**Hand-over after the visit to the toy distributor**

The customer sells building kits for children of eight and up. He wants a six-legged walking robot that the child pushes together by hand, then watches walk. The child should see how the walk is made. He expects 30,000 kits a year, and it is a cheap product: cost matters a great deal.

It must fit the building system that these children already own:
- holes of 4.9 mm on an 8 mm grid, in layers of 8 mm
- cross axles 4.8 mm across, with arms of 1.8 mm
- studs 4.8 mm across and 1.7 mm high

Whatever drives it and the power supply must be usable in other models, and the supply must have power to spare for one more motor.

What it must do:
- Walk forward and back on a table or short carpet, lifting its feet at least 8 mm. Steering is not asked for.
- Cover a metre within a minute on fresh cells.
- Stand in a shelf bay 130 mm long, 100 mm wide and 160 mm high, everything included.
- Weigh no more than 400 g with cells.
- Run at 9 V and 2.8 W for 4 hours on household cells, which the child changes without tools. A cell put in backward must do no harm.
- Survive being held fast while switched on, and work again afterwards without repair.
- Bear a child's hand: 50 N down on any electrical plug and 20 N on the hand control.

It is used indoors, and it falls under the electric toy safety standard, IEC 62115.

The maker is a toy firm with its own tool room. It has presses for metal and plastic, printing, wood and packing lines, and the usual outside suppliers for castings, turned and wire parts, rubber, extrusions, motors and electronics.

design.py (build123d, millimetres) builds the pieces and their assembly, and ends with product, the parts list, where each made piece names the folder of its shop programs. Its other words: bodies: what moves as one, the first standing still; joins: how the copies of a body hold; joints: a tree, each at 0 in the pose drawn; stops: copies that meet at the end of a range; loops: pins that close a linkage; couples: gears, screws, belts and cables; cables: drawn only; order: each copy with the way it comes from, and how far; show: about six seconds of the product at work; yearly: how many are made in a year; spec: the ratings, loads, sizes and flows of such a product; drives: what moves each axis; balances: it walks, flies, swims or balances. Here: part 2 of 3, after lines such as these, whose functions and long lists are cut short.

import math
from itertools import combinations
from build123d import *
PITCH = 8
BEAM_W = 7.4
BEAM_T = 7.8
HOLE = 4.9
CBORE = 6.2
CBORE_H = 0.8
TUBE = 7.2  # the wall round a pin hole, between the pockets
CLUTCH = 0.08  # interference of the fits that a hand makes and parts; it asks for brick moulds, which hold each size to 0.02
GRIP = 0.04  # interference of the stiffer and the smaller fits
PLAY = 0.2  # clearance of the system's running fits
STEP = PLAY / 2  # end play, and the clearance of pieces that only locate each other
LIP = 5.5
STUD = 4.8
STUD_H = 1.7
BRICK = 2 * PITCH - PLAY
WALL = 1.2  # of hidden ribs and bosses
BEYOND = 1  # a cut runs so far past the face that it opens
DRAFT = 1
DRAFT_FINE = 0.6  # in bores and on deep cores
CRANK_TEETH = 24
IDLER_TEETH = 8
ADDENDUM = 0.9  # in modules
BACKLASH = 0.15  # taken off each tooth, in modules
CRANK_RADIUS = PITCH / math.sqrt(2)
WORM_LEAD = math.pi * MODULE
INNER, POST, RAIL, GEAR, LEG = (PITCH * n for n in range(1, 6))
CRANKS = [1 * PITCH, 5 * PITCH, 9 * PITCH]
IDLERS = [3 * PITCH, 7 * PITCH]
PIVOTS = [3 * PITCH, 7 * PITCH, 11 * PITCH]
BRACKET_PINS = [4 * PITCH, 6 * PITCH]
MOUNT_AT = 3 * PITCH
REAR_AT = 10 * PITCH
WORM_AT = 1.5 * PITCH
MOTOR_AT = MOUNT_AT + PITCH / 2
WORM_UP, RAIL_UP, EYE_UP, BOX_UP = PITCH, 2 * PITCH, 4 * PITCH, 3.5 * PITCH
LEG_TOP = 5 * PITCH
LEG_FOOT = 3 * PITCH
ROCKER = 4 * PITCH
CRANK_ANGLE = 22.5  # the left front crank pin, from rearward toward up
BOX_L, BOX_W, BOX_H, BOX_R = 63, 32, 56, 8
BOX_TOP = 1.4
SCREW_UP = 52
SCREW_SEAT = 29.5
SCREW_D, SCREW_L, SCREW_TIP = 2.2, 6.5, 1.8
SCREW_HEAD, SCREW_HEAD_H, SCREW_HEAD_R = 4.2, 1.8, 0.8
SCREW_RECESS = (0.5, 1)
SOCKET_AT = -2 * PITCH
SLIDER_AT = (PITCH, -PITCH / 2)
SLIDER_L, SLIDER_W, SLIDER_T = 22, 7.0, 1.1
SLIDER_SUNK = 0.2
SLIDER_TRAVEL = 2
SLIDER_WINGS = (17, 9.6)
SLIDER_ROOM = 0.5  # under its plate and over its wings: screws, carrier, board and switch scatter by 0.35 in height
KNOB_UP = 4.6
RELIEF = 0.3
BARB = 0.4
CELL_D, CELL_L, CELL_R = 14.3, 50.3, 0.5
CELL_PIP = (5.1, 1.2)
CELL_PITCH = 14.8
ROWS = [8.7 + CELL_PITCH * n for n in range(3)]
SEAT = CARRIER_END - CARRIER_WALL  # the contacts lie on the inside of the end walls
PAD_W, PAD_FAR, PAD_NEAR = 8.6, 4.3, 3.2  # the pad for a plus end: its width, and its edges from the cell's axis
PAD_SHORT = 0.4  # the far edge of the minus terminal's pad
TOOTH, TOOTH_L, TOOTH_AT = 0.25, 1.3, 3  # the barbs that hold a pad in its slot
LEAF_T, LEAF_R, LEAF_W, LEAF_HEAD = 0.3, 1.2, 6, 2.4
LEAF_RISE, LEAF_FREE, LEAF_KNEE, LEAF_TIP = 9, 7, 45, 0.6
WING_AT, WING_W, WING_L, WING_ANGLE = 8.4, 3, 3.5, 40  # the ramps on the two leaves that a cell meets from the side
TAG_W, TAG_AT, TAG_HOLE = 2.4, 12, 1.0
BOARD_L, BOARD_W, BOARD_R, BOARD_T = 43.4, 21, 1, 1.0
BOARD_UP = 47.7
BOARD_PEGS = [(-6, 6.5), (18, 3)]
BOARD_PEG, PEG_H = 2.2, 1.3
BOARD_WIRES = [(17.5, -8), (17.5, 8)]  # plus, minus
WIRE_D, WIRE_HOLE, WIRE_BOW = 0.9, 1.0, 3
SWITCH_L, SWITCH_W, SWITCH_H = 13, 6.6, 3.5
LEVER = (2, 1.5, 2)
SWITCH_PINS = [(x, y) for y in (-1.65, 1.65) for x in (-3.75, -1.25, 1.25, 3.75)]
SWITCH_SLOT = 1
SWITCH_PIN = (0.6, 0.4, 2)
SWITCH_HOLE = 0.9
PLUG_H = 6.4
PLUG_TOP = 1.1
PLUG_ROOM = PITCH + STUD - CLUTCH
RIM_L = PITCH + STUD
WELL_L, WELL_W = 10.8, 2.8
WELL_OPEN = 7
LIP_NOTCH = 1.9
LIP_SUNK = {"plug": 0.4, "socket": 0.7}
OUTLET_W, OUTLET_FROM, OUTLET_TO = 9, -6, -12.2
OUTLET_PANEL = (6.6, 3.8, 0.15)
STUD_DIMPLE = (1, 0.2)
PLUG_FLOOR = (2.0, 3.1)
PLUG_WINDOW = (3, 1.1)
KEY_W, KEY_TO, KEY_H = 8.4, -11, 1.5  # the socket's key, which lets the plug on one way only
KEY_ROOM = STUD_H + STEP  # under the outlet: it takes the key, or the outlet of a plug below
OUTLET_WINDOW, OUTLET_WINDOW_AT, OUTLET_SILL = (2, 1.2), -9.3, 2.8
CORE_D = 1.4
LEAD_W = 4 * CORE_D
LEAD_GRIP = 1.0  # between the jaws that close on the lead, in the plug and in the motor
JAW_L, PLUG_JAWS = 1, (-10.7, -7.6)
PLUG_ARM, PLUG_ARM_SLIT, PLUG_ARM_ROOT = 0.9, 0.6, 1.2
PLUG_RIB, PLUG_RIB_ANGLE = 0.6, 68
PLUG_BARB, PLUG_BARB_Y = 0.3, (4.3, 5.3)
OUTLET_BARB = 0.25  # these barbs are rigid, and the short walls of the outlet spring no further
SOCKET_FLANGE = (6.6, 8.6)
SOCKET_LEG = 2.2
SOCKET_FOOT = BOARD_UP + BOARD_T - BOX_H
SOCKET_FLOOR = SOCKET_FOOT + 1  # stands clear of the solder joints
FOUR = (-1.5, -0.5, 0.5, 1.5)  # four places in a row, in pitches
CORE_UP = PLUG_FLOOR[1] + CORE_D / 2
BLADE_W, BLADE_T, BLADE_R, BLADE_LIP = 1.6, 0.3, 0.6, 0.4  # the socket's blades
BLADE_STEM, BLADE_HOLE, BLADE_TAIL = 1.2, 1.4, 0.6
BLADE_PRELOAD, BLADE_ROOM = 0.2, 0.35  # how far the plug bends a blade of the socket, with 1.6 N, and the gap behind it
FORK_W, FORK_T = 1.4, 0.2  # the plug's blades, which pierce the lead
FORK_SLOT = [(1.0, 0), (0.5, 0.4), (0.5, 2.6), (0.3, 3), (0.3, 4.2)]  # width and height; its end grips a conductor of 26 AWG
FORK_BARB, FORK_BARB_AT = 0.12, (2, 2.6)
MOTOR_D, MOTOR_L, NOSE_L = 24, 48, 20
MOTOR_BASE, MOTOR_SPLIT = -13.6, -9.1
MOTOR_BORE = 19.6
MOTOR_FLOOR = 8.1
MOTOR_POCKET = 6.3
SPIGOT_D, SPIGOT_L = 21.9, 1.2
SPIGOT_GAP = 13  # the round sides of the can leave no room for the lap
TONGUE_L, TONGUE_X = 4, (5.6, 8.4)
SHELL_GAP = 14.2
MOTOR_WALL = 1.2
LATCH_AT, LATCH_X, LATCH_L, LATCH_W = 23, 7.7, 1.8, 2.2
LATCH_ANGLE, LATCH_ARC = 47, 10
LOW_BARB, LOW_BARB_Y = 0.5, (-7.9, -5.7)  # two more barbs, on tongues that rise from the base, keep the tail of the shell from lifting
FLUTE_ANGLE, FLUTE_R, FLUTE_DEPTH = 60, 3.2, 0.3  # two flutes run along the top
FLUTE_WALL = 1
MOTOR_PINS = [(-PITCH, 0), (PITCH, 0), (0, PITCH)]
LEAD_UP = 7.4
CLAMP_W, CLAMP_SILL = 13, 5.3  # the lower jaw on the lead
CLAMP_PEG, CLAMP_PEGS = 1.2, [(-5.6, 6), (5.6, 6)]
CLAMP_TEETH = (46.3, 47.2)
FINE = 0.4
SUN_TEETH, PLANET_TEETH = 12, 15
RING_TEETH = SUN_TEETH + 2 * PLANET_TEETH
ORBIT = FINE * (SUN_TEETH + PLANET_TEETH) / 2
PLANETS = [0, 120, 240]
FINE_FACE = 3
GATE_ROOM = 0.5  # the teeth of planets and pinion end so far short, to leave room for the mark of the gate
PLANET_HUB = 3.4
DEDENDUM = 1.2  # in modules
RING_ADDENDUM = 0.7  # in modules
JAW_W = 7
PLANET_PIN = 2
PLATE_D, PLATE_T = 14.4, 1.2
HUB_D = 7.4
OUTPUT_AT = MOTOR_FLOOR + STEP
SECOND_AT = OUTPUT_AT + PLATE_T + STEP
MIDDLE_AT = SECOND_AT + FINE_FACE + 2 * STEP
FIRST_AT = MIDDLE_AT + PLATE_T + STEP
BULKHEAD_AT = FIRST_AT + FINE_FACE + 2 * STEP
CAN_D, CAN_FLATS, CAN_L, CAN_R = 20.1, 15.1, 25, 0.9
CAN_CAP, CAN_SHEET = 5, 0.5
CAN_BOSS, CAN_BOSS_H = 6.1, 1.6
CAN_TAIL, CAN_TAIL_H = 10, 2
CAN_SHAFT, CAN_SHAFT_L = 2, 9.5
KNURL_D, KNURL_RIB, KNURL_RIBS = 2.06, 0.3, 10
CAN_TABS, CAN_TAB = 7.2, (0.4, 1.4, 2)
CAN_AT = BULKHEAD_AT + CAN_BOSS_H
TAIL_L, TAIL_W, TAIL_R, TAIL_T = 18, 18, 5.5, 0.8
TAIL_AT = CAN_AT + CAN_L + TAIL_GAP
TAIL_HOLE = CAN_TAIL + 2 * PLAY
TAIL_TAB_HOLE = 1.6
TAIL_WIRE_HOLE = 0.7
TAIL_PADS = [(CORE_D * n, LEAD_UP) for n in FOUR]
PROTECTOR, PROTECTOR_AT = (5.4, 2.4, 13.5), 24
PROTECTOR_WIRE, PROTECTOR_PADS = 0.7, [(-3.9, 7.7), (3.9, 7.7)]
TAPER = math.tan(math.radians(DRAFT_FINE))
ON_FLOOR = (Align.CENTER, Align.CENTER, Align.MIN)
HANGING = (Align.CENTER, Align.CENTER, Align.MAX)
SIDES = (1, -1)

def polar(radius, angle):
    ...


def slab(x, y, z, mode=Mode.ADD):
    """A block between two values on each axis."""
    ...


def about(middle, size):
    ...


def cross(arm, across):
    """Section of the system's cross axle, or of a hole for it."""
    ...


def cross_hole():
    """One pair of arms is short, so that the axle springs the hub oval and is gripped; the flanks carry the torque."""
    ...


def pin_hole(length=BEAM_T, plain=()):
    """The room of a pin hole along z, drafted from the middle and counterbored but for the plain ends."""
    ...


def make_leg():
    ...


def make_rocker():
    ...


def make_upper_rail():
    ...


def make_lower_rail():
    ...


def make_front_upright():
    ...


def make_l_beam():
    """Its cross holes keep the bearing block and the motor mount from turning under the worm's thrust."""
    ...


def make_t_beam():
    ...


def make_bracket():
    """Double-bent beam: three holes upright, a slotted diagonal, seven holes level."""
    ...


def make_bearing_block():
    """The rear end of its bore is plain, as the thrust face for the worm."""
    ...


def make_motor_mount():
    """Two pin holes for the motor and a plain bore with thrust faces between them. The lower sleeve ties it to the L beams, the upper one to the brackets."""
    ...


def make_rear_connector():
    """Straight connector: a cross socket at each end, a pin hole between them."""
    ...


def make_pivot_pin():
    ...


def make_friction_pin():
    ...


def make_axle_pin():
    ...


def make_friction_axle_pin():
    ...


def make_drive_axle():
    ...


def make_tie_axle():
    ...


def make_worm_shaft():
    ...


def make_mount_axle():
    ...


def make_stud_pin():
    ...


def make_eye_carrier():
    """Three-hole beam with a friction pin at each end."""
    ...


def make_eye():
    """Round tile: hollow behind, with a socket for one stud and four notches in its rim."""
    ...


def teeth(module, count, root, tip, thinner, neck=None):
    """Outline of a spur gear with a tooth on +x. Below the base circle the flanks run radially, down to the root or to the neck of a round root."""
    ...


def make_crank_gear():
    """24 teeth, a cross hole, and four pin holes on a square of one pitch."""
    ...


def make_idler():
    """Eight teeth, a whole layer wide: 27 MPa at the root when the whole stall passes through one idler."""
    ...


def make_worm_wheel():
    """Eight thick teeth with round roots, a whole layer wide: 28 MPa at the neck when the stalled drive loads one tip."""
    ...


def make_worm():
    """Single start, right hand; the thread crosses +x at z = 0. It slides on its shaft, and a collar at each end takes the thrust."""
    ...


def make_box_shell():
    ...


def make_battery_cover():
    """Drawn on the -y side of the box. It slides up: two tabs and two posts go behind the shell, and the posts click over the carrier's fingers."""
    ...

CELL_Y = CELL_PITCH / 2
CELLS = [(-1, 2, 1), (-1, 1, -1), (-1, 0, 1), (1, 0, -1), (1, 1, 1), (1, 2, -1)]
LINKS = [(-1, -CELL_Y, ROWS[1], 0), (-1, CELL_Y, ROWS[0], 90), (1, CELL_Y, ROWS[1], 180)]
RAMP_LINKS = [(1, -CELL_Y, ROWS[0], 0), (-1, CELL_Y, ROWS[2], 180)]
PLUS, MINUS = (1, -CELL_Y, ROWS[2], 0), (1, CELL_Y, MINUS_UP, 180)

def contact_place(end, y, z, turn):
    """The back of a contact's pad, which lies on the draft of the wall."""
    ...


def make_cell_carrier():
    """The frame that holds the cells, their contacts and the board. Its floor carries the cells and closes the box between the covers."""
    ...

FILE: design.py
def bent_strip(start, runs, thickness, radius):
    """Section of a strip that leaves (start, 0) along +x: straight lengths, each with the bend that follows it."""
    at, heading = Vector(start, thickness / 2), 0

    def side(point, angle, s):
        return point + Vector(polar(s * thickness / 2, angle + 90))

    with BuildSketch() as section:
        with BuildLine():
            Line(side(at, 0, 1), side(at, 0, -1))
            for length, bend in runs:
                end = at + Vector(polar(length, heading))
                for s in SIDES:
                    Line(side(at, heading, s), side(end, heading, s))
                at = end
                if bend:
                    arm = math.copysign(radius + thickness / 2, bend)
                    centre = at + Vector(polar(arm, heading + 90))
                    arc = [(centre + Vector(polar(arm, a - 90)), a) for a in (heading, heading + bend / 2, heading + bend)]
                    for s in SIDES:
                        ThreePointArc(*[side(p, a, s) for p, a in arc])
                    at, heading = arc[-1]
            Line(side(at, heading, 1), side(at, heading, -1))
        make_face()
    return section.sketch


# The pip of a cell rests on one pad; the leaf of the next rises until its knee meets the minus end
CELL_BACK = CELL_L + LEAF_T - SEAT
LEAF_ROOT = PAD_NEAR + LEAF_T
LEAF_REACH = SEAT - CELL_BACK
LEAF_RUN = (LEAF_REACH - LEAF_T - (2 * LEAF_R + LEAF_T) * (1 - math.cos(math.radians(LEAF_RISE)))) / math.sin(math.radians(LEAF_RISE))
LEAF = [(LEAF_ROOT, LEAF_RISE), (LEAF_RUN, -LEAF_KNEE), (LEAF_TIP, 0)]
WING = [(LEAF_HEAD / 2 + LEAF_T, -WING_ANGLE), (WING_L, 0)]


def pad_corners(far):
    """The +x half of a pad, from its far edge to its near one, with a barb for each way of sliding in."""
    half = PAD_W / 2
    side_barb = [(half, -TOOTH_AT), (half + TOOTH, -TOOTH_AT), (half, TOOTH_L - TOOTH_AT)] if far > TOOTH_AT else []
    return [(half - TOOTH_L, -far), (half - TOOTH_L, -far - TOOTH), (half, -far), *side_barb, (half, PAD_NEAR)]


def both_halves(corners):
    return [*corners, *[(-x, *rest) for x, *rest in reversed(corners)]]


def leaf_contact(far, ramps=False):
    """A pad with a tapered leaf toward +y."""
    stem = Plane(Pos(0, LEAF_ROOT, LEAF_R + LEAF_T) * Rot(LEAF_RISE, 0, 0) * Pos(0, WING_AT, -LEAF_R - LEAF_T))
    with BuildPart() as part:
        extrude(Plane.YZ * bent_strip(0, LEAF, LEAF_T, LEAF_R), LEAF_W / 2, both=True)
        with BuildSketch():
            Polygon(*both_halves([(LEAF_W / 2, 0), (LEAF_W / 2, LEAF_ROOT + LEAF_T), (LEAF_HEAD / 2, stem.origin.Y), (LEAF_HEAD / 2, 2 * CELL_PITCH)]), align=None)
        extrude(amount=2 * LEAF_REACH, mode=Mode.INTERSECT)
        with BuildSketch():
            Polygon(*both_halves(pad_corners(far)), align=None)
        extrude(amount=LEAF_T)
        if ramps:
            wing = extrude(stem * (Plane.XZ * bent_strip(0, WING, LEAF_T, LEAF_R)), WING_W, dir=stem.y_dir)
            mirror(wing, Plane.YZ)
    return part.part


def make_cell_link():
    return leaf_contact(PAD_FAR)


def make_ramp_link():
    """The middle cells go in plus end first. Their minus end swings in from the side and rides up a ramp."""
    return leaf_contact(PAD_FAR, ramps=True)


def make_minus_terminal():
    return leaf_contact(PAD_SHORT)


def make_plus_terminal():
    with BuildPart() as part:
        with BuildSketch():
            Polygon(*both_halves([*pad_corners(PAD_FAR), (TAG_W / 2, PAD_NEAR), (TAG_W / 2, TAG_AT + TAG_W / 2)]), align=None)
            with Locations((0, TAG_AT)):
                Circle(TAG_HOLE / 2, mode=Mode.SUBTRACT)
        extrude(amount=LEAF_T)
    return part.part


def make_cell():
    """IEC LR6, the minus end on z = 0."""
    with BuildPart() as part:
        Cylinder(CELL_D / 2, CELL_L - CELL_PIP[1], align=ON_FLOOR)
        fillet(part.edges().filter_by(GeomType.CIRCLE), CELL_R)
        Cylinder(CELL_PIP[0] / 2, CELL_L, align=ON_FLOOR)
    return part.part


def make_slider():
    """From the middle of its slot in the top of the box. Its wings run under the top; a pocket grips the switch's lever and seats on its end."""
    under = -SLIDER_SUNK - SLIDER_T
    wings = -BOX_TOP - SLIDER_ROOM
    foot = BOARD_UP + BOARD_T + SWITCH_H + PLAY - BOX_H
    with BuildPart() as part:
        with BuildSketch(Plane.XZ):
            with Locations((0, under)):
                Rectangle(SLIDER_L, SLIDER_T, align=(Align.CENTER, Align.MIN))
            chamfer(vertices().group_by(Axis.Y)[0], RELIEF)
            with Locations((0, wings - PLAY)):
                Rectangle(SLIDER_WINGS[0] - PLAY, SLIDER_T, align=(Align.CENTER, Align.MIN))
            with Locations((0, KNOB_UP)):
                Circle(BEAM_W / 2)
                Rectangle(BEAM_W, KNOB_UP - wings + PLAY, align=(Align.CENTER, Align.MAX))
        extrude(amount=SLIDER_W / 2, both=True, taper=DRAFT)
        with BuildSketch(Plane.XZ):
            with Locations((0, wings)):
                Rectangle(SLIDER_WINGS[0], SLIDER_T, align=(Align.CENTER, Align.MAX))
        extrude(amount=SLIDER_WINGS[1] / 2, both=True, taper=DRAFT_FINE)
        slab(about(0, LEVER[0] + 2 * WALL), about(0, LEVER[1] + 2 * WALL), (foot, wings - PLAY))
        slab(about(0, LEVER[0] - GRIP), about(0, LEVER[1] - GRIP), (foot, foot + LEVER[2] - PLAY), Mode.SUBTRACT)
        with Locations(Pos(0, 0, KNOB_UP) * Rot(90, 0, 0)):
            add(pin_hole(SLIDER_W), mode=Mode.SUBTRACT)
    return part.part


def make_slide_switch():
    with BuildPart() as part:
        Box(SWITCH_L, SWITCH_W, SWITCH_H, align=ON_FLOOR)
        slab(about(0, LEVER[0] + 2 * SLIDER_TRAVEL), about(0, LEVER[1] + PLAY), (SWITCH_H - SWITCH_SLOT, SWITCH_H), Mode.SUBTRACT)
        with Locations(*SWITCH_PINS):
            Box(*SWITCH_PIN, align=HANGING)
    return part.part


def make_switch_lever():
    with BuildPart() as part:
        slab(about(0, LEVER[0]), about(0, LEVER[1]), (SWITCH_H - SWITCH_SLOT + STEP / 2, SWITCH_H + LEVER[2]))
    return part.part


def make_box_screw():
    """ISO 7049 pan head tapping screw, 2.2 x 6.5, cross recess."""
    with BuildPart() as part:
        with BuildSketch(Plane.XZ):
            shank, head = SCREW_D / 2, SCREW_HEAD / 2
            Polygon((0, -SCREW_L), (PLAY, -SCREW_L), (shank, SCREW_TIP - SCREW_L), (shank, 0), (head, 0), (head, SCREW_HEAD_H), (0, SCREW_HEAD_H), align=None)
            fillet(vertices().group_by(Axis.X)[-1].sort_by(Axis.Y)[-1], SCREW_HEAD_R)
        revolve(axis=Axis.Z)
        extrude(Plane.XY.offset(SCREW_HEAD_H) * cross(SCREW_RECESS[0], SCREW_D), -SCREW_RECESS[1], mode=Mode.SUBTRACT)
    return part.part


# The four poles from the front: minus, two switched poles, plus. They alternate between the sides of the well.
POLES = [(CORE_D * n, side) for n, side in zip(FOUR, (-1, 1, -1, 1))]
SOCKET_BLADE_Y = WELL_W / 2 - BLADE_ROOM  # the outer faces of the blades, from the middle of the well
PLUG_BLADE_Y = SOCKET_BLADE_Y - BLADE_T + BLADE_PRELOAD
SOCKET_HOLES = [(SOCKET_AT + x, -PITCH / 2 + side * (SOCKET_BLADE_Y - BLADE_T / 2)) for x, side in POLES]


def make_switch_board():
    with BuildPart() as part:
        with BuildSketch():
            RectangleRounded(BOARD_L, BOARD_W, BOARD_R)
            for places, diameter in ((BOARD_PEGS, BOARD_PEG), (SOCKET_HOLES, BLADE_HOLE), (BOARD_WIRES, WIRE_HOLE)):
                with Locations(*places):
                    Circle(diameter / 2, mode=Mode.SUBTRACT)
            with Locations(SLIDER_AT):
                with Locations(*SWITCH_PINS):
                    Circle(SWITCH_HOLE / 2, mode=Mode.SUBTRACT)
        extrude(amount=BOARD_T)
    return part.part


# ---------------------------------------------------------------- plug and socket

def stud_face(level, depth, sunk):
    """Two studs and the oblong rim round the contact well, which is so deep, with a notch for the lip of each blade."""
    with BuildSketch(Plane.XY.offset(level)) as studs:
        with Locations((-PITCH / 2, PITCH / 2), (PITCH / 2, PITCH / 2)):
            Circle(STUD / 2)
        with Locations((0, -PITCH / 2)):
            SlotOverall(RIM_L, STUD)
    extrude(studs.sketch, STUD_H)
    with BuildSketch(Plane.XY.offset(level + STUD_H)) as well:
        with Locations((0, -PITCH / 2)):
            SlotOverall(WELL_L, WELL_W)
    extrude(well.sketch, -STUD_H, mode=Mode.SUBTRACT)
    slab(about(0, WELL_OPEN), about(-PITCH / 2, WELL_W), (level + PLAY, level - depth), Mode.SUBTRACT)
    for x, side in POLES:
        slab(about(x, LIP_NOTCH), (-PITCH / 2, -PITCH / 2 + side * (STUD / 2 + STEP)), (level + STUD_H - sunk, level + STUD_H), Mode.SUBTRACT)


def blade_slits(face, width, thickness, z):
    """Each grips a blade whose outer face lies so far from the middle of the well."""
    for x, side in POLES:
        slab(about(x, width - GRIP), [-PITCH / 2 + side * y for y in about(face - thickness / 2, thickness - GRIP / 2)], z, Mode.SUBTRACT)


def socket_well():
    with BuildPart() as room:
        with BuildSketch():
            with Locations((0, -PITCH / 2)):
                Rectangle(WELL_OPEN, WELL_W)
        extrude(amount=SOCKET_FLOOR + WALL, taper=DRAFT_FINE)
    return room.part


def key_hollow():
    with BuildPart() as room:
        slab(about(0, KEY_W - 2 * WALL), (KEY_TO + WALL, -PITCH / 2 - STUD / 2 - WALL), (SOCKET_FOOT, KEY_H - WALL))
    return room.part


def make_socket():
    """Its face is flush with the top of the box; two legs and the ends of the well stand on the board. The floor of the well holds the blades."""
    with BuildPart() as part:
        slab(about(0, BRICK), about(0, BRICK - PLAY / 2), (-BOX_TOP - PLAY, 0))
        slab(about(0, KEY_W), (OUTLET_FROM, KEY_TO), (-BOX_TOP - STEP, KEY_H))
        for s in SIDES:  # flanges under the top of the box
            slab(about(0, RIM_L), [s * y for y in SOCKET_FLANGE], (-BOX_TOP - WALL, -BOX_TOP - STEP))
        with BuildSketch(Plane.XY.offset(-BOX_TOP)):
            with Locations((0, -PITCH / 2)):
                Rectangle(WELL_OPEN + 2 * WALL, WELL_W + 2 * WALL)
            with Locations((-PITCH / 2, PITCH / 2), (PITCH / 2, PITCH / 2)):
                Circle(SOCKET_LEG / 2)
        extrude(amount=SOCKET_FOOT + BOX_TOP, taper=DRAFT)
        slab(about(0, WELL_OPEN), about(-PITCH / 2, PITCH), (SOCKET_FOOT, SOCKET_FLOOR), Mode.SUBTRACT)
        stud_face(0, 0, LIP_SUNK["socket"])
        add([socket_well(), key_hollow()], mode=Mode.SUBTRACT)
        blade_slits(SOCKET_BLADE_Y, BLADE_STEM, BLADE_T, (SOCKET_FLOOR, SOCKET_FLOOR + WALL))
    return part.part


def plug_room():
    """The hollow of the plug's body and of its outlet, and the notch for the lead, which is open downward."""
    with BuildPart() as room:
        with BuildSketch():
            Rectangle(PLUG_ROOM, PLUG_ROOM)
            with Locations((0, OUTLET_TO + PLUG_TOP)):
                Rectangle(OUTLET_W - 2 * PLUG_TOP, PITCH, align=(Align.CENTER, Align.MIN))
        extrude(amount=PLUG_FLOOR[0])
        extrude(room.faces().sort_by(Axis.Z)[-1], PLUG_H - PLUG_TOP - PLUG_FLOOR[0], taper=DRAFT_FINE)
        slab(about(0, OUTLET_W - 2 * PLUG_TOP - PLAY), (PLUG_JAWS[0] + JAW_L / 2, PLUG_JAWS[1] - JAW_L / 2), (PLUG_H - PLUG_TOP, PLUG_H + STUD_H - PLUG_TOP))
        slab(about(0, LEAD_W + 2 * PLAY), (OUTLET_TO - BEYOND, OUTLET_TO + PLUG_TOP + STEP), (0, CORE_UP + CORE_D / 2 + PLAY))
        slab(about(0, OUTLET_W + PLAY), (-PLUG_ROOM / 2, OUTLET_TO - BEYOND), (0, KEY_ROOM))
        x, y = polar((STUD - CLUTCH + PLUG_RIB) / 2, -PLUG_RIB_ANGLE)
        with Locations(*[(s * (PITCH / 2 + x), y - PITCH / 2) for s in SIDES]):  # two ribs beside the outlet grip the rim of the socket
            Cylinder(PLUG_RIB / 2, PLUG_H, align=ON_FLOOR, mode=Mode.SUBTRACT)
    return room.part


PLUG_LATCHES = [-PITCH / 2, PITCH / 2]


def plug_windows(side):
    with BuildPart() as windows:
        for y in PLUG_LATCHES:
            slab((side * (PLUG_ROOM / 2 - PLAY), side * BRICK), about(y, PLUG_WINDOW[0]), (PLUG_FLOOR[1], PLUG_FLOOR[1] + PLUG_WINDOW[1]))
        slab((side * (OUTLET_W / 2 - PLUG_TOP - PLAY), side * BRICK), about(OUTLET_WINDOW_AT, OUTLET_WINDOW[0]), (OUTLET_SILL, OUTLET_SILL + OUTLET_WINDOW[1]))
    return windows.part


def make_plug_body():
    with BuildPart() as part:
        with BuildSketch():
            Rectangle(BRICK, BRICK)
        extrude(amount=PLUG_H, taper=DRAFT_FINE)
        with BuildSketch():
            with Locations((0, (OUTLET_FROM + OUTLET_TO) / 2)):
                Rectangle(OUTLET_W, OUTLET_FROM - OUTLET_TO)
        extrude(amount=PLUG_H + STUD_H, taper=DRAFT_FINE)
        add(plug_room(), mode=Mode.SUBTRACT)
        # The upper jaws on the lead. The inner one stands free of the walls, so that they can spring over the barbs
        for y, width in zip(PLUG_JAWS, (OUTLET_W - PLUG_TOP, LEAD_W - 2 * PLAY)):
            slab(about(0, width), about(y, JAW_L), (CORE_UP + LEAD_GRIP / 2, PLUG_H))
        stud_face(PLUG_H, PLUG_TOP + PLAY, LIP_SUNK["plug"])
        with Locations((0, OUTLET_TO + PLUG_TOP + OUTLET_PANEL[1] / 2, PLUG_H + STUD_H)):
            Box(*OUTLET_PANEL, align=HANGING, mode=Mode.SUBTRACT)
        with Locations((PITCH / 2, PITCH / 2, PLUG_H + STUD_H)):
            Cylinder(STUD_DIMPLE[0] / 2, STUD_DIMPLE[1], align=HANGING, mode=Mode.SUBTRACT)
        for side in SIDES:
            add(plug_windows(side), mode=Mode.SUBTRACT)
    return part.part


def make_plug_base():
    """The floor that snaps into the body on four springy arms, and into the outlet on two barbs, between the jaws that clamp the lead. Its tongue backs the four blades."""
    low, high = PLUG_FLOOR
    half, outlet = PLUG_ROOM / 2 - STEP, OUTLET_W / 2 - PLUG_TOP - STEP / 2
    with BuildPart() as part:
        slab((-half, half), (PLAY - half, half), PLUG_FLOOR)
        slab((-outlet, outlet), (0, OUTLET_TO + PLUG_TOP + STEP), PLUG_FLOOR)
        slab(about(0, LEAD_W + PLAY), (0, OUTLET_TO), PLUG_FLOOR)
        for y in PLUG_JAWS:
            slab(about(0, LEAD_W), about(y, JAW_L - PLAY), (high, CORE_UP - LEAD_GRIP / 2))
        slab(about(0, WELL_OPEN - 2 * PLAY), about(-PITCH / 2, 2 * (PLUG_BLADE_Y - FORK_T)), (PLAY, low))
        with Locations((0, PITCH / 2, PLAY)):
            Cylinder((PITCH - STUD - PLAY) / 2, low, align=ON_FLOOR)
        studs = (PITCH - STUD) / 2 - GRIP / 2
        slab(about(0, PITCH + WALL), (studs - WALL, studs), (PLAY, low))  # bears on the studs from the side of the lead
        with Locations((0, 0, low)):  # bears on the roof as the plug is pushed home, and stops the end of the lead
            Cylinder(WALL, PLUG_H - PLUG_TOP - STEP - low, align=ON_FLOOR)
        blade_slits(PLUG_BLADE_Y, FORK_W, FORK_T, PLUG_FLOOR)
        inner, crest, top = half - PLUG_ARM, half + STEP + PLUG_BARB, high + PLUG_WINDOW[1] - STEP
        for s in SIDES:
            for side in SIDES:
                slab((side * (inner - PLUG_ARM_SLIT), side * inner), (s * PLUG_ARM_ROOT / 2, s * (half + BEYOND)), PLUG_FLOOR, Mode.SUBTRACT)
            with BuildSketch(Plane.XZ.offset(s * sum(PLUG_BARB_Y) / 2)):
                Polygon((inner, high), (crest, high), (crest, high + PLAY), (half - STEP, top), (inner, top), align=None)
                mirror(about=Plane.YZ)
            extrude(amount=(PLUG_BARB_Y[1] - PLUG_BARB_Y[0]) / 2, both=True)
        inner, crest, top = LEAD_W / 2 + STEP / 2, outlet + STEP / 2 + OUTLET_BARB, OUTLET_SILL + OUTLET_WINDOW[1] - STEP
        with BuildSketch(Plane.XZ.offset(-OUTLET_WINDOW_AT)):
            Polygon((inner, OUTLET_SILL), (crest, OUTLET_SILL), (crest, high), (outlet - STEP, top), (inner, top), align=None)
            mirror(about=Plane.YZ)
        extrude(amount=OUTLET_WINDOW[0] / 2 - STEP, both=True)
    return part.part


BLADE_TOP = STUD_H  # the top of a lip, over the face that carries the rim
PLUG_BLADE_L = PLUG_H + BLADE_TOP - BLADE_R - FORK_T - PLAY
SOCKET_BLADE_L = BOX_H - BOARD_UP + BLADE_TAIL + BLADE_TOP - BLADE_R - BLADE_T
SOCKET_BLADE_FOOT = BOARD_UP - BLADE_TAIL - BOX_H
# The +x edge of each blade, from its foot: the plug's has a barb that bites into the floor, the socket's a shoulder that seats on it
FORK_EDGE = [(FORK_W / 2, 0), (FORK_W / 2, FORK_BARB_AT[0]), (FORK_W / 2 + FORK_BARB, FORK_BARB_AT[1]), (FORK_W / 2, FORK_BARB_AT[1])]
BLADE_SHOULDER = SOCKET_FLOOR + WALL - SOCKET_BLADE_FOOT
BLADE_EDGE = [(BLADE_STEM / 2, 0), (BLADE_STEM / 2, BLADE_SHOULDER), (BLADE_W / 2, BLADE_SHOULDER)]


def blade(edge, length, thickness):
    """Contact strip: a leg along +y with a lip at its end that turns toward +z."""
    half, start = edge[-1]
    with BuildPart() as part:
        with BuildSketch():
            Polygon(*both_halves([*edge, (half, start + BEYOND)]), align=None)
        extrude(amount=thickness)
        extrude(Plane.YZ * bent_strip(start, [(length - start, 90), (BLADE_LIP, 0)], thickness, BLADE_R), half, both=True)
    return part.part


def make_plug_contact():
    """Ready formed, it is pressed down through the well of the shut plug: its fork pierces one core of the lead."""
    with BuildPart() as part:
        add(blade(FORK_EDGE, PLUG_BLADE_L, FORK_T))
        with BuildSketch():
            Polygon(*both_halves([(width / 2, y) for width, y in FORK_SLOT]), align=None)
        extrude(amount=FORK_T, mode=Mode.SUBTRACT)
    return part.part


def make_socket_contact():
    return blade(BLADE_EDGE, SOCKET_BLADE_L, BLADE_T)


# ---------------------------------------------------------------- geared motor

def nose_room():
    """The bore behind the front block, with a groove behind each pin hole; the grooves key the ring gear."""
    with BuildPart() as room:
        with BuildSketch(Plane.XY.offset(CAN_AT)) as bore:
            Circle((MOTOR_BORE + STEP) / 2)
        extrude(bore.sketch, MOTOR_FLOOR - CAN_AT, taper=DRAFT)
        extrude(bore.sketch, NOSE_L, taper=-DRAFT_FINE)
        with BuildSketch(Plane.XY.offset(BEAM_T - CBORE_H)):
            with Locations(*MOTOR_PINS):
                Circle(LIP / 2 + STEP)
        extrude(amount=MOTOR_L, taper=-DRAFT_FINE)
        extrude(Plane.XY.offset(CAN_AT - STEP) * can_outline(-STEP), MOTOR_L, taper=-DRAFT_FINE)
    return room.part


BASE_FACE = Plane((0, MOTOR_BASE, MOTOR_L / 2), x_dir=(1, 0, 0), z_dir=(0, 1, 0))


def base_hollow():
    """Underside of the base: it takes two rows of six studs."""
    with BuildPart() as room:
        with BuildSketch(BASE_FACE):
            Rectangle(PITCH + STUD, 5 * PITCH + STUD)
        extrude(amount=STUD_H + STEP)
    return room.part


def front_pockets():
    with BuildSketch() as pockets:
        Circle(MOTOR_D / 2 - MOTOR_WALL - FLUTE_DEPTH)
        Circle(HUB_D / 2 + MOTOR_WALL, mode=Mode.SUBTRACT)
        with Locations(*MOTOR_PINS):
            Circle(TUBE / 2 + PLAY, mode=Mode.SUBTRACT)
        with Locations((0, -PITCH)):
            Rectangle(MOTOR_WALL, PITCH, mode=Mode.SUBTRACT)
    return pockets.sketch


def flutes(start, end, wall=0):
    """Two shallow flutes along the motor, or the wall behind them; they follow its draft."""
    with BuildPart() as room:
        for angle in (FLUTE_ANGLE, 180 - FLUTE_ANGLE):
            for z in (start, end):
                with BuildSketch(Plane.XY.offset(z)):
                    with Locations(polar(MOTOR_D / 2 - TAPER * abs(z - NOSE_L) + FLUTE_R - FLUTE_DEPTH, angle)):
                        Circle(FLUTE_R + wall)
            loft()
    return room.part


def barb_section(height):
    """A barb for the shell, on radius and z: a square catch in front and a ramp behind."""
    front, rear = about(LATCH_AT, LATCH_L)
    root, crest = SPIGOT_D / 2 - PLAY, SPIGOT_D / 2 + height
    with BuildSketch() as section:
        Polygon((root, front), (crest, front), (crest, front + 2 * PLAY), (root, rear), align=None)
    return section.sketch


def make_motor_nose():
    """Front block with the output bearing and three pin holes, gear housing, lap and four barbed tongues for the shell, and the stud base."""
    with BuildPart() as part:
        with BuildSketch(Plane.XY.offset(NOSE_L)):
            Circle(MOTOR_D / 2)
        extrude(amount=-NOSE_L, taper=DRAFT_FINE)
        add(flutes(NOSE_L, 0), mode=Mode.SUBTRACT)
        with BuildSketch(Plane.XY.offset(NOSE_L)):
            Circle(SPIGOT_D / 2)
            Rectangle(MOTOR_D, SPIGOT_GAP, mode=Mode.SUBTRACT)
            with Locations((0, PITCH)):
                Rectangle(PITCH, PITCH, mode=Mode.SUBTRACT)
        extrude(amount=SPIGOT_L)
        with BuildSketch(Plane.XY.offset(NOSE_L)):
            with Locations(*[(s * sum(TONGUE_X) / 2, 0) for s in SIDES]):
                Rectangle(TONGUE_X[1] - TONGUE_X[0], MOTOR_D, align=(Align.CENTER, Align.MIN))
            with Locations(*[(s * (TONGUE_X[0] + PITCH / 2), LOW_BARB_Y[1]) for s in SIDES]):
                Rectangle(PITCH, PITCH, align=(Align.CENTER, Align.MAX))
            Circle(SPIGOT_D / 2, mode=Mode.INTERSECT)
        extrude(amount=TONGUE_L, taper=DRAFT_FINE)
        for reach in (-NOSE_L, MOTOR_L - NOSE_L):
            with BuildSketch(Plane.XY.offset(NOSE_L)):
                with Locations((0, MOTOR_SPLIT)):
                    Rectangle(BRICK + PLAY, PITCH, align=(Align.CENTER, Align.MAX))
            extrude(amount=reach, taper=DRAFT_FINE)
        split(bisect_by=BASE_FACE, keep=Keep.TOP)
        for start in (LATCH_ANGLE - LATCH_ARC / 2, 180 - LATCH_ANGLE - LATCH_ARC / 2):
            revolve(Plane.XZ.rotated((0, 0, start)) * barb_section(BARB), Axis.Z, LATCH_ARC)
        with BuildPart():  # their flat undersides bear on the sills of the windows
            revolve(Plane.XZ * barb_section(LOW_BARB), Axis.Z)
            slab(about(0, MOTOR_D), LOW_BARB_Y, (NOSE_L, MOTOR_L), Mode.INTERSECT)
        add(nose_room(), mode=Mode.SUBTRACT)
        Cone((HUB_D + PLAY) / 2 + TAPER * MOTOR_FLOOR, (HUB_D + PLAY) / 2, MOTOR_FLOOR, align=ON_FLOOR, mode=Mode.SUBTRACT)
        with Locations(*MOTOR_PINS):
            Cone(HOLE / 2 + TAPER * PITCH, HOLE / 2, BEAM_T - CBORE_H, align=ON_FLOOR, mode=Mode.SUBTRACT)
            Cone(CBORE / 2, CBORE / 2 - 2 * TAPER, CBORE_H, align=ON_FLOOR, mode=Mode.SUBTRACT)
        for pocket in front_pockets().faces():
            extrude(pocket, MOTOR_POCKET, dir=(0, 0, 1), taper=DRAFT, mode=Mode.SUBTRACT)
        add(base_hollow(), mode=Mode.SUBTRACT)
        with BuildSketch(BASE_FACE):
            with GridLocations(0, PITCH, 1, 5):
                Circle(CRANK_RADIUS - STUD / 2)
                Circle(STUD / 2 - STEP, mode=Mode.SUBTRACT)
        extrude(amount=STUD_H + PLAY)
    return part.part


def shell_room():
    """The hollow of the motor's shell and the room below its edges, which lie on the base."""
    with BuildPart() as room:
        with BuildSketch(Plane.XY.offset(NOSE_L)):
            Circle((SPIGOT_D + STEP) / 2)
        extrude(amount=MOTOR_L - NOSE_L - MOTOR_WALL, taper=DRAFT_FINE)
        add(flutes(NOSE_L + TONGUE_L + PLAY, MOTOR_L, FLUTE_WALL), mode=Mode.SUBTRACT)
        with BuildSketch(Plane.XY.offset(NOSE_L)):
            with Locations((0, MOTOR_SPLIT + STEP / 2)):
                Rectangle(MOTOR_D, PITCH, align=(Align.CENTER, Align.MAX))
        extrude(amount=MOTOR_L - NOSE_L, taper=DRAFT_FINE)
        with BuildSketch(Plane.XY.offset(NOSE_L)):
            Rectangle(SHELL_GAP, MOTOR_D / 2, align=(Align.CENTER, Align.MAX))
        extrude(amount=MOTOR_L - NOSE_L - MOTOR_WALL, taper=DRAFT_FINE)
    return room.part


def latch_windows():
    with BuildPart() as room:
        for s in SIDES:
            slab(about(s * LATCH_X, LATCH_W), (PITCH / 2, MOTOR_D / 2 + BEYOND), about(LATCH_AT, LATCH_L + STEP))
    return room.part


def low_window(side):
    sill, head = LOW_BARB_Y[0] - STEP, LOW_BARB_Y[1] + PLAY
    with BuildPart() as room:
        slab((side * SHELL_GAP / 2, side * (MOTOR_D / 2 + BEYOND)), (sill, head), about(LATCH_AT, LATCH_L + STEP))
    return room.part


CLAMP_AT = TAIL_AT + TAIL_T
JAW_AT = CLAMP_AT + RELIEF


def lead_window():
    """The window in the end wall. The lead enters it edgewise through a slit from below; its roof has a ramp inside and a flare outside."""
    sill, roof = CLAMP_SILL - GRIP, LEAD_UP + LEAD_GRIP / 2
    with BuildPart() as room:
        with BuildSketch(Plane.YZ):
            Polygon((sill, JAW_AT), (roof + BARB, JAW_AT), (roof, CLAMP_TEETH[0]), (roof, MOTOR_L - BARB), (roof + BARB, MOTOR_L), (sill, MOTOR_L), align=None)
        extrude(amount=LEAD_W / 2 + PLAY, both=True)
        slab(about(0, CORE_D + PLAY), (-MOTOR_D / 2, CLAMP_SILL), (JAW_AT, MOTOR_L))
    return room.part


def make_motor_shell():
    wall = MOTOR_L - MOTOR_WALL
    with BuildPart() as part:
        with BuildSketch(Plane.XY.offset(NOSE_L)):
            Circle(MOTOR_D / 2)
        extrude(amount=MOTOR_L - NOSE_L, taper=DRAFT_FINE)
        fillet(part.edges().group_by(Axis.Z)[-1], 2 * BARB)
        add([flutes(NOSE_L, MOTOR_L), shell_room()], mode=Mode.SUBTRACT)
        with BuildSketch(Plane.XY.offset(wall)):  # stops the can's rear boss
            Circle(CAN_TAIL / 2 - PLAY)
            Circle(CAN_TAIL / 2 - MOTOR_WALL, mode=Mode.SUBTRACT)
        extrude(amount=CAN_AT + CAN_L + CAN_TAIL_H + PLAY - wall)
        slab(about(0, LEAD_W), (LEAD_UP, LEAD_UP + LEAD_GRIP / 2 + MOTOR_WALL), (JAW_AT, wall))  # the upper jaw on the lead
        add([lead_window(), latch_windows(), *[low_window(s) for s in SIDES]], mode=Mode.SUBTRACT)
    return part.part


def make_lead_clamp():
    """The lower jaw on the lead. It sits on the board by two pegs; as the shell shuts, its nose wedges into the window, and its bar lies behind the wall and takes a pull."""
    y = CLAMP_SILL, LEAD_UP - CORE_D / 2
    with BuildPart() as part:
        slab(about(0, CLAMP_W), y, (CLAMP_AT, MOTOR_L - MOTOR_WALL - GRIP))
        slab(about(0, LEAD_W + PLAY), y, (CLAMP_AT, MOTOR_L))
        chamfer(part.faces().sort_by(Axis.Z)[-1].edges(), RELIEF)
        for z in CLAMP_TEETH:
            slab(about(0, LEAD_W), (y[1], LEAD_UP - LEAD_GRIP / 2), about(z, BARB))
        with Locations(*[(*place, CLAMP_AT) for place in CLAMP_PEGS]):
            Cylinder((CLAMP_PEG + CLUTCH) / 2, TAIL_T + BARB, align=HANGING)
        chamfer(part.edges().group_by(Axis.Z)[0], PLAY)
    return part.part


def make_thermal_protector():
    """Miniature bimetal switch; its sensing face lies on y = 0."""
    with BuildPart() as part:
        Box(*PROTECTOR, align=(Align.CENTER, Align.MIN, Align.MIN))
        fillet(part.edges().filter_by(Axis.Z), 2 * RELIEF)
    return part.part

def fine_teeth(count):
    return teeth(FINE, count, FINE * (count - 2 * DEDENDUM), FINE * (count + 2 * ADDENDUM), BACKLASH)


def make_ring_gear():
    """The ring gear of both stages, closed by the seat of the can. Three ears key it in the nose and two jaws clock the can."""
    with BuildPart() as part:
        with BuildSketch(Plane.XY.offset(CAN_AT)):
            Circle(MOTOR_BORE / 2)
            with Locations(*MOTOR_PINS):
                Circle(LIP / 2 + STEP)
        extrude(amount=MOTOR_FLOOR - CAN_AT, taper=DRAFT)
        gaps = teeth(FINE, RING_TEETH, FINE * (RING_TEETH - 2 * RING_ADDENDUM), FINE * (RING_TEETH + 2 * DEDENDUM), -BACKLASH)
        extrude(Plane.XY.offset(MOTOR_FLOOR) * gaps, BULKHEAD_AT - MOTOR_FLOOR, dir=(0, 0, 1), mode=Mode.SUBTRACT)
        with BuildSketch(Plane.XY.offset(SECOND_AT)):
            Circle(FINE * (RING_TEETH / 2 + DEDENDUM) + GRIP)
        extrude(amount=-SECOND_AT, taper=-2 * DRAFT, mode=Mode.SUBTRACT)
        with BuildSketch(Plane.XY.offset(CAN_AT)):
            Circle((CAN_BOSS + STEP) / 2)
        extrude(amount=-2 * CAN_BOSS_H, taper=-DRAFT, mode=Mode.SUBTRACT)
        for s in SIDES:
            slab(about(0, JAW_W), (s * (CAN_FLATS + STEP) / 2, s * (CAN_FLATS / 2 + MOTOR_WALL)), (CAN_AT, CAN_AT + FINE_FACE - PLAY))
    return part.part


def make_planet():
    with BuildPart() as part:
        extrude(fine_teeth(PLANET_TEETH), FINE_FACE - GATE_ROOM, dir=(0, 0, 1))
        Cylinder(PLANET_HUB / 2, FINE_FACE, align=ON_FLOOR)
        Cylinder((PLANET_PIN + PLAY / 2) / 2, 2 * FINE_FACE, mode=Mode.SUBTRACT)
    return part.part


def make_pinion():
    with BuildPart() as part:
        extrude(fine_teeth(SUN_TEETH), FINE_FACE - GATE_ROOM, dir=(0, 0, 1))
        Cylinder((CAN_SHAFT - GRIP / 2) / 2, 2 * FINE_FACE, mode=Mode.SUBTRACT)
    return part.part


def planet_plate():
    """Carrier plate on z = 0 with a pin for each planet."""
    Cylinder(PLATE_D / 2, PLATE_T, align=ON_FLOOR)
    with BuildPart() as pin:
        Cylinder(PLANET_PIN / 2, FINE_FACE + STEP, align=ON_FLOOR)
        chamfer(pin.edges().group_by(Axis.Z)[-1], RELIEF)
    with Locations(*[(*polar(ORBIT, angle), PLATE_T) for angle in PLANETS]):
        add(pin.part)


def make_sun_carrier():
    """Carrier of the first stage and sun of the second; it runs on the end of the motor's shaft."""
    with BuildPart() as part:
        planet_plate()
        extrude(fine_teeth(SUN_TEETH), FINE_FACE + STEP, dir=(0, 0, -1))
        Cylinder((CAN_SHAFT + PLAY / 2) / 2, 4 * FINE_FACE, mode=Mode.SUBTRACT)
    return part.part


def make_output_carrier():
    with BuildPart() as part:
        planet_plate()
        with BuildSketch():
            Circle(HUB_D / 2)
        extrude(amount=-PITCH, taper=DRAFT_FINE)
        extrude(Plane.XY.offset(-STEP) * cross_hole(), -PITCH, mode=Mode.SUBTRACT)
        with Locations((0, 0, CAN_AT - CAN_SHAFT_L - RELIEF - OUTPUT_AT)):  # clears the end of the motor's shaft
            Cylinder(CAN_SHAFT / 2 + RELIEF, PLATE_T, align=ON_FLOOR, mode=Mode.SUBTRACT)
    return part.part


def can_outline(less):
    with BuildSketch() as outline:
        Circle((CAN_D - less) / 2)
        Rectangle(2 * CAN_D, CAN_FLATS - less, mode=Mode.INTERSECT)
    return outline.sketch


def make_motor_can():
    """Size 130 can motor: its front on z = 0, the shaft toward -z."""
    with BuildPart() as part:
        extrude(can_outline(0), CAN_L - CAN_CAP)
        fillet(part.faces().sort_by(Axis.Z)[0].edges(), CAN_R)
        extrude(can_outline(2 * CAN_SHEET), CAN_L)
        Cylinder(CAN_BOSS / 2, CAN_BOSS_H, align=HANGING)
        Cylinder(CAN_TAIL / 2, CAN_L + CAN_TAIL_H, align=ON_FLOOR)
        Cylinder((CAN_SHAFT + GRIP) / 2, 2 * CAN_CAP + PLAY, mode=Mode.SUBTRACT)
        with Locations((CAN_TABS, 0, CAN_L), (-CAN_TABS, 0, CAN_L)):
            Box(*CAN_TAB, align=ON_FLOOR)
    return part.part


def make_motor_shaft():
    with BuildPart() as part:
        with Locations((0, 0, CAN_CAP)):
            Cylinder(CAN_SHAFT / 2, CAN_SHAFT_L + CAN_CAP, align=HANGING)
        chamfer(part.edges().group_by(Axis.Z)[0], RELIEF)
        with BuildSketch(Plane.XY.offset(FIRST_AT + STEP - CAN_AT)):
            with PolarLocations((KNURL_D - KNURL_RIB) / 2, KNURL_RIBS):
                Circle(KNURL_RIB / 2)
        extrude(amount=FINE_FACE - GATE_ROOM)
    return part.part


def make_motor_board():
    with BuildPart() as part:
        with BuildSketch():
            RectangleRounded(TAIL_L, TAIL_W, TAIL_R)
            Circle(TAIL_HOLE / 2, mode=Mode.SUBTRACT)
            with GridLocations(2 * CAN_TABS, 0, 2, 1):
                Circle(TAIL_TAB_HOLE / 2, mode=Mode.SUBTRACT)
            for places, diameter in ((TAIL_PADS + PROTECTOR_PADS, TAIL_WIRE_HOLE), (CLAMP_PEGS, CLAMP_PEG)):
                with Locations(*places):
                    Circle(diameter / 2, mode=Mode.SUBTRACT)
        extrude(amount=TAIL_T)
    return part.part


# ---------------------------------------------------------------- pose

def leg_points(station, angle):
    """Crank pin and top pin of a leg, as (y, height), for its crank at that angle."""
    pin = Vector(CRANKS[station], 0) + Vector(polar(CRANK_RADIUS, angle))
    span = Vector(PIVOTS[station], RAIL_UP) - pin
    spread = math.degrees(math.acos((span.length**2 + LEG_TOP**2 - ROCKER**2) / (2 * span.length * LEG_TOP)))
    top = pin + Vector(polar(LEG_TOP, heading((0, 0), span) + spread))
    return (pin.X, pin.Y), (top.X, top.Y)


def heading(a, b):
    step = Vector(b) - Vector(a)
    return math.degrees(math.atan2(step.Y, step.X))


def meshed(angle, count, other, direction):
    """The angle of the gear with other teeth that lies in that direction from a gear at this angle."""
    return direction + 180 + 180 / other + (direction - angle) * count / other


# Left front, middle and rear, then right. The middle cranks and the two sides are half a turn apart: a tripod gait.
LEGS = [(side, station, CRANK_ANGLE + 180 * (station + (side < 0))) for side in SIDES for station in range(3)]
LEG_NAMES = [f"{side} {station}" for side in ("left", "right") for station in ("front", "middle", "rear")]
LINKAGES = [(side, station, *leg_points(station, angle)) for side, station, angle in LEGS]
RIDE = BEAM_W / 2 - min(pin[1] + (pin[1] - top[1]) * LEG_FOOT / LEG_TOP for _, _, pin, top in LINKAGES)
AXLE_ANGLE = CRANK_ANGLE - 45
IDLER_ANGLE = meshed(AXLE_ANGLE, CRANK_TEETH, IDLER_TEETH, 0)
WORM_ANGLE = -90 + 360 * (WORM_AT - CRANKS[0]) / WORM_LEAD + (AXLE_ANGLE + 180 / IDLER_TEETH) * IDLER_TEETH


def planet_angles(carrier):
    """Each planet's direction from the axis and its own angle, rolling in the fixed ring."""
    return [(carrier + a, (carrier + a) * (1 - RING_TEETH / PLANET_TEETH)) for a in PLANETS]


def sun_angle(carrier):
    direction, angle = planet_angles(carrier)[0]
    return meshed(angle, PLANET_TEETH, SUN_TEETH, direction + 180)


MIDDLE_ANGLE = sun_angle(WORM_ANGLE)
PINION_ANGLE = sun_angle(MIDDLE_ANGLE)
PLANET_SEATS = [(level, *angles) for level, carrier in ((FIRST_AT, MIDDLE_ANGLE), (SECOND_AT, WORM_ANGLE)) for angles in planet_angles(carrier)]


def spot(x, y, up):
    return [x, y, RIDE + up]


def lengthwise(x, y, up, angle=0):
    """For a piece whose holes lie across the robot; at angle 0 it points rearward."""
    return Plane(spot(x, y, up), x_dir=(0, 1, 0), z_dir=(1, 0, 0)).location * Rot(0, 0, angle)


def crosswise(x, y, up, angle=0):
    """For a piece whose holes lie along the robot."""
    return Plane(spot(x, y, up), x_dir=(-1, 0, 0), z_dir=(0, 1, 0)).location * Rot(0, 0, angle)


def across(x, y, up, way=1, roll=0):
    """For a pin or axle across the robot."""
    return Pos(spot(x, y, up)) * Rot(roll, 0, 0) * Rot(0, 0, 90 - 90 * way)


def along(x, y, up, angle=0):
    """For a pin or axle along the robot."""
    return crosswise(x, y, up, angle) * Rot(0, -90, 0)


BOX = Pos(spot(0, REAR_AT / 2, BOX_UP)) * Rot(0, 0, 90)
SOCKET = BOX * Pos(SOCKET_AT, 0, BOX_H)
SWITCH = BOX * Pos(*SLIDER_AT, BOARD_UP + BOARD_T)
MOTOR = crosswise(0, MOTOR_AT, WORM_UP)


def blade_place(x, side, back, foot):
    """A contact stands in the well with its lip outward and its back so far from the well's middle."""
    return SOCKET * Plane((x, -PITCH / 2 + side * back, foot), x_dir=(-side, 0, 0), z_dir=(0, side, 0)).location


def at(place, *point):
    return list((place * Pos(*point)).position)


# The flat lead from the plug over the box to the motor: a point (x, y, height) and the way its width lies
LEAD = [
    ((16.5, 24, 89.5), (0, 1, 0)), ((19.5, 24, 95), (0, 3, -2)), ((19.5, 25.5, 103.5), (-1, 1, -3)), ((16.5, 33, 108.5), (-1, 0, -1)),
    ((14, 45, 110), (-3, -2, -1)), ((14, 57, 109), (-3, 2, 0)), ((16, 68.5, 104.5), (-2, 1, 1)), ((18.5, 75.5, 97), (-2, 2, 1)),
    ((18.5, 74.5, 89.5), (-1, 2, 0)), ((17, 68, 87), (-3, 1, -2)), ((13.5, 60.5, 87), (-1, 1, -1)), ((8, 60, 88.5), (-1, 1, -2)),
    ((2.5, 65.5, 90), (0, -1, -2)), ((-0.5, 75, 88.5), (-1, 0, -2)), ((1, 84, 86), (-2, -2, -1)), ((4, 95, 79), (-3, 1, -2)),
    ((8.5, 100, 69.5), (-3, 0, 1)), ((11.5, 104.5, 59), (-1, 1, 0)), ((11, 107, 46), (-1, 3, -2)), ((7.5, 104.5, 35), (1, 2, -1)),
    ((2, 100.5, 26), (2, 3, -3)), ((-2, 95, 19), (1, 0, -1)), ((-2, 86, 16.5), (3, 1, 0)),
]


def lead_core(n):
    """One of the four cores, from its blade in the plug to its hole in the motor's board."""
    (pole, side), x = POLES[n], CORE_D * FOUR[n]
    outward, forward = [1, 0, 0], [0, -1, 0]
    start = [at(SOCKET, pole, -PITCH / 2 + side * (PLUG_BLADE_Y - FORK_T / 2), CORE_UP), at(SOCKET, x, OUTLET_TO, CORE_UP)]
    end = [at(MOTOR, -x, LEAD_UP, MOTOR_L + BEYOND), at(MOTOR, *TAIL_PADS[3 - n], CLAMP_AT)]
    line = [Vector(at(SOCKET, 0, OUTLET_TO, CORE_UP)), *[Vector(spot(*p)) for p, _ in LEAD], Vector(at(MOTOR, 0, LEAD_UP, MOTOR_L))]
    through = [["frame", p, outward] for p in start]
    for before, here, after, (_, wide) in zip(line, line[1:], line[2:], LEAD):
        way = ((here - before).normalized() + (after - here).normalized()).normalized()
        wide = (Vector(wide) - way * Vector(wide).dot(way)).normalized()
        through.append(["frame", list(here + wide * x), list(way)])
    return {"d": CORE_D, "finish": "black rubber", "through": through + [["frame", p, forward] for p in end]}


def protector_wire(hole):
    start = at(MOTOR, math.copysign(PROTECTOR[0] / 4, hole[0]), (CAN_FLATS + PROTECTOR[1]) / 2, PROTECTOR_AT + PROTECTOR[2])
    return {"d": PROTECTOR_WIRE, "finish": "white plastic", "through": [["frame", p, [0, 1, 0]] for p in (start, at(MOTOR, *hole, TAIL_AT))]}


def cell_wire(terminal, hole, finish):
    tag = at(BOX, SEAT - LEAF_T, terminal[1], ROWS[2] + TAG_AT - TAG_HOLE / 2)
    crest = at(BOX, hole[0] + WIRE_BOW, hole[1], BOARD_UP + BOARD_T + WIRE_BOW)
    return {"d": WIRE_D, "finish": finish, "through": [["frame", tag, [0, -1, 0]], ["frame", crest, [0, -1, 0]], ["frame", at(BOX, *hole, BOARD_UP + BOARD_T), [0, 0, -1]]]}


if __name__ == "__main__":
    leg, rocker, upper_rail, lower_rail, front_upright = make_leg(), make_rocker(), make_upper_rail(), make_lower_rail(), make_front_upright()
    l_beam, bracket, eye, stud_pin = make_l_beam(), make_bracket(), make_eye(), make_stud_pin()
    pivot_pin, friction_pin, axle_pin, friction_axle_pin = make_pivot_pin(), make_friction_pin(), make_axle_pin(), make_friction_axle_pin()
    crank_gear, idler, planet = make_crank_gear(), make_idler(), make_planet()
    cover, cell, cell_link, ramp_link, screw = make_battery_cover(), make_cell(), make_cell_link(), make_ramp_link(), make_box_screw()
    plug_contact, socket_contact, worm_shaft = make_plug_contact(), make_socket_contact(), make_worm_shaft()
    half = PITCH / 2
    frame_pins = [(0, RAIL_UP), *[(y, RAIL_UP) for y in BRACKET_PINS], (REAR_AT, RAIL_UP), (REAR_AT, 0)]
    assembly = Compound(children=[
        *[lengthwise(s * RAIL, 0, 0) * lower_rail for s in SIDES],  # Lower rail
        *[lengthwise(s * RAIL, 0, RAIL_UP) * upper_rail for s in SIDES],  # Upper rail
        *[lengthwise(s * POST, 0, 0, 90) * front_upright for s in SIDES],  # Front upright
        *[lengthwise(s * POST, REAR_AT, 0, 90) * rocker for s in SIDES],  # Rear upright
        *[lengthwise(s * INNER, 0, 0) * l_beam for s in SIDES],  # L beam
        *[lengthwise(s * POST, 0, EYE_UP) * bracket for s in SIDES],  # Bracket
        crosswise(0, 0, 0) * make_bearing_block(),  # Bearing block-1
        crosswise(0, MOUNT_AT, 0) * make_motor_mount(),  # Motor mount-1
        across(0, 0, 0) * make_tie_axle(),  # Tie axle-1
        across(0, MOUNT_AT, 0) * make_mount_axle(),  # Mount axle-1
        across(0, MOUNT_AT, RAIL_UP) * worm_shaft,  # Anchor axle-1
        crosswise(0, REAR_AT, EYE_UP) * make_rear_connector(),  # Rear connector-1
        crosswise(0, REAR_AT + PITCH, EYE_UP + PITCH) * make_t_beam(),  # T beam-1
        crosswise(0, 0, EYE_UP) * make_eye_carrier(),  # Eye carrier-1
        *[along(s * INNER, -half, EYE_UP) * stud_pin for s in SIDES],  # Stud pin
        *[crosswise(s * INNER, -half, EYE_UP) * Rot(180, 0, 0) * eye for s in SIDES],  # Eye
        *[across(s * (POST + half), y, up) * friction_pin for s in SIDES for y, up in frame_pins],  # Friction pin
        *[along(s * INNER, MOTOR_AT, WORM_UP, 90) * friction_pin for s in SIDES],  # Friction pin
        *[along(x, REAR_AT + half, up) * friction_pin for x, up in ((INNER, EYE_UP + PITCH), (-INNER, EYE_UP + PITCH), (0, EYE_UP))],  # Friction pin
        *[across(s * (INNER + half), 0, EYE_UP + 2 * PITCH, -s) * friction_axle_pin for s in SIDES],  # Box axle pin
        *[across(s * (INNER + half), REAR_AT, EYE_UP, s) * friction_axle_pin for s in SIDES],  # Upright axle pin
        crosswise(0, WORM_AT, WORM_UP, WORM_ANGLE) * make_worm(),  # Worm-1
        along(0, MOTOR_AT - 1.5 * PITCH, WORM_UP, WORM_ANGLE) * worm_shaft,  # Worm shaft-1
        lengthwise(0, CRANKS[0], 0, AXLE_ANGLE) * make_worm_wheel(),  # Worm wheel-1
        across(0, CRANKS[0], 0, 1, AXLE_ANGLE) * make_drive_axle(),  # Drive axle-1
        *[lengthwise(s * GEAR, CRANKS[n], 0, angle - 45) * crank_gear for s, n, angle in LEGS],  # Crank gear
        *[lengthwise(s * GEAR, y, 0, IDLER_ANGLE) * idler for s in SIDES for y in IDLERS],  # Idler
        *[across(s * (RAIL + half), y, 0, -s, AXLE_ANGLE) * axle_pin for s in SIDES for y in CRANKS[1:]],  # Axle pin
        *[across(s * (RAIL + half), y, 0, -s, IDLER_ANGLE) * axle_pin for s in SIDES for y in IDLERS],  # Axle pin
        *[lengthwise(s * LEG, *top, heading(top, pin)) * leg for s, _, pin, top in LINKAGES],  # Leg
        *[lengthwise(s * GEAR, PIVOTS[n], RAIL_UP, heading((PIVOTS[n], RAIL_UP), top)) * rocker for s, n, _, top in LINKAGES],  # Rocker
        *[across(s * (GEAR + half), *pin) * pivot_pin for s, _, pin, _ in LINKAGES],  # Pivot pin
        *[across(s * (GEAR + half), *top) * pivot_pin for s, _, _, top in LINKAGES],  # Pivot pin
        *[across(s * (RAIL + half), y, RAIL_UP) * pivot_pin for s in SIDES for y in PIVOTS],  # Pivot pin
        BOX * make_box_shell(),  # Box shell-1
        BOX * make_cell_carrier(),  # Cell carrier-1
        *[BOX * Rot(0, 0, turn) * cover for turn in (0, 180)],  # Battery cover
        *[BOX * Pos(s * SCREW_SEAT, 0, SCREW_UP) * Rot(0, 90 * s, 0) * screw for s in SIDES],  # Box screw
        *[BOX * contact_place(*place) * cell_link for place in LINKS],  # Cell link
        *[BOX * contact_place(*place) * ramp_link for place in RAMP_LINKS],  # Ramp link
        BOX * contact_place(*PLUS) * make_plus_terminal(),  # Plus terminal-1
        BOX * contact_place(*MINUS) * make_minus_terminal(),  # Minus terminal-1
        *[BOX * Pos(-plus * CELL_BACK, s * CELL_Y, ROWS[n]) * Rot(0, 90 * plus, 0) * cell for s, n, plus in CELLS],  # Cell
        BOX * Pos(0, 0, BOARD_UP) * make_switch_board(),  # Switch board-1
        SWITCH * make_slide_switch(),  # Slide switch-1
        SWITCH * make_switch_lever(),  # Switch lever-1
        BOX * Pos(*SLIDER_AT, BOX_H) * make_slider(),  # Slider-1
        SOCKET * make_socket(),  # Socket-1
        *[blade_place(x, side, SOCKET_BLADE_Y - BLADE_T, SOCKET_BLADE_FOOT) * socket_contact for x, side in POLES],  # Socket contact
        SOCKET * make_plug_body(),  # Plug body-1
        SOCKET * make_plug_base(),  # Plug base-1
        *[blade_place(x, side, PLUG_BLADE_Y - FORK_T, PLAY) * plug_contact for x, side in POLES],  # Plug contact
        MOTOR * make_motor_nose(),  # Motor nose-1
        MOTOR * make_motor_shell(),  # Motor shell-1
        MOTOR * make_ring_gear(),  # Ring gear-1
        MOTOR * Pos(0, 0, CAN_AT) * make_motor_can(),  # Motor can-1
        MOTOR * Pos(0, 0, CAN_AT) * make_motor_shaft(),  # Motor shaft-1
        MOTOR * Pos(0, 0, TAIL_AT) * make_motor_board(),  # Motor board-1
        MOTOR * make_lead_clamp(),  # Lead clamp-1
        MOTOR * Pos(0, CAN_FLATS / 2, PROTECTOR_AT) * make_thermal_protector(),  # Thermal protector-1
        MOTOR * Pos(0, 0, FIRST_AT + STEP) * Rot(0, 0, PINION_ANGLE) * make_pinion(),  # Pinion-1
        MOTOR * Pos(0, 0, MIDDLE_AT) * Rot(0, 0, MIDDLE_ANGLE) * make_sun_carrier(),  # Sun carrier-1
        MOTOR * Pos(0, 0, OUTPUT_AT) * Rot(0, 0, WORM_ANGLE) * make_output_carrier(),  # Output carrier-1
        *[MOTOR * Pos(*polar(ORBIT, way), level) * Rot(0, 0, angle) * planet for level, way, angle in PLANET_SEATS],  # Planet
    ])


# ---------------------------------------------------------------- product

ABS, ACETAL, NYLON = "ABS", "acetal (POM)", "PA6"
WHITE, BLACK, ORANGE, BLUE, TAN = "#f4f2e8 plastic", "#141414 plastic", "#f47b2e plastic", "#1746d1 plastic", "#d8c58c plastic"
LIGHT_GREY, MID_GREY, DARK_GREY = "#c9ced2 plastic", "#989ea3 plastic", "#657075 plastic"
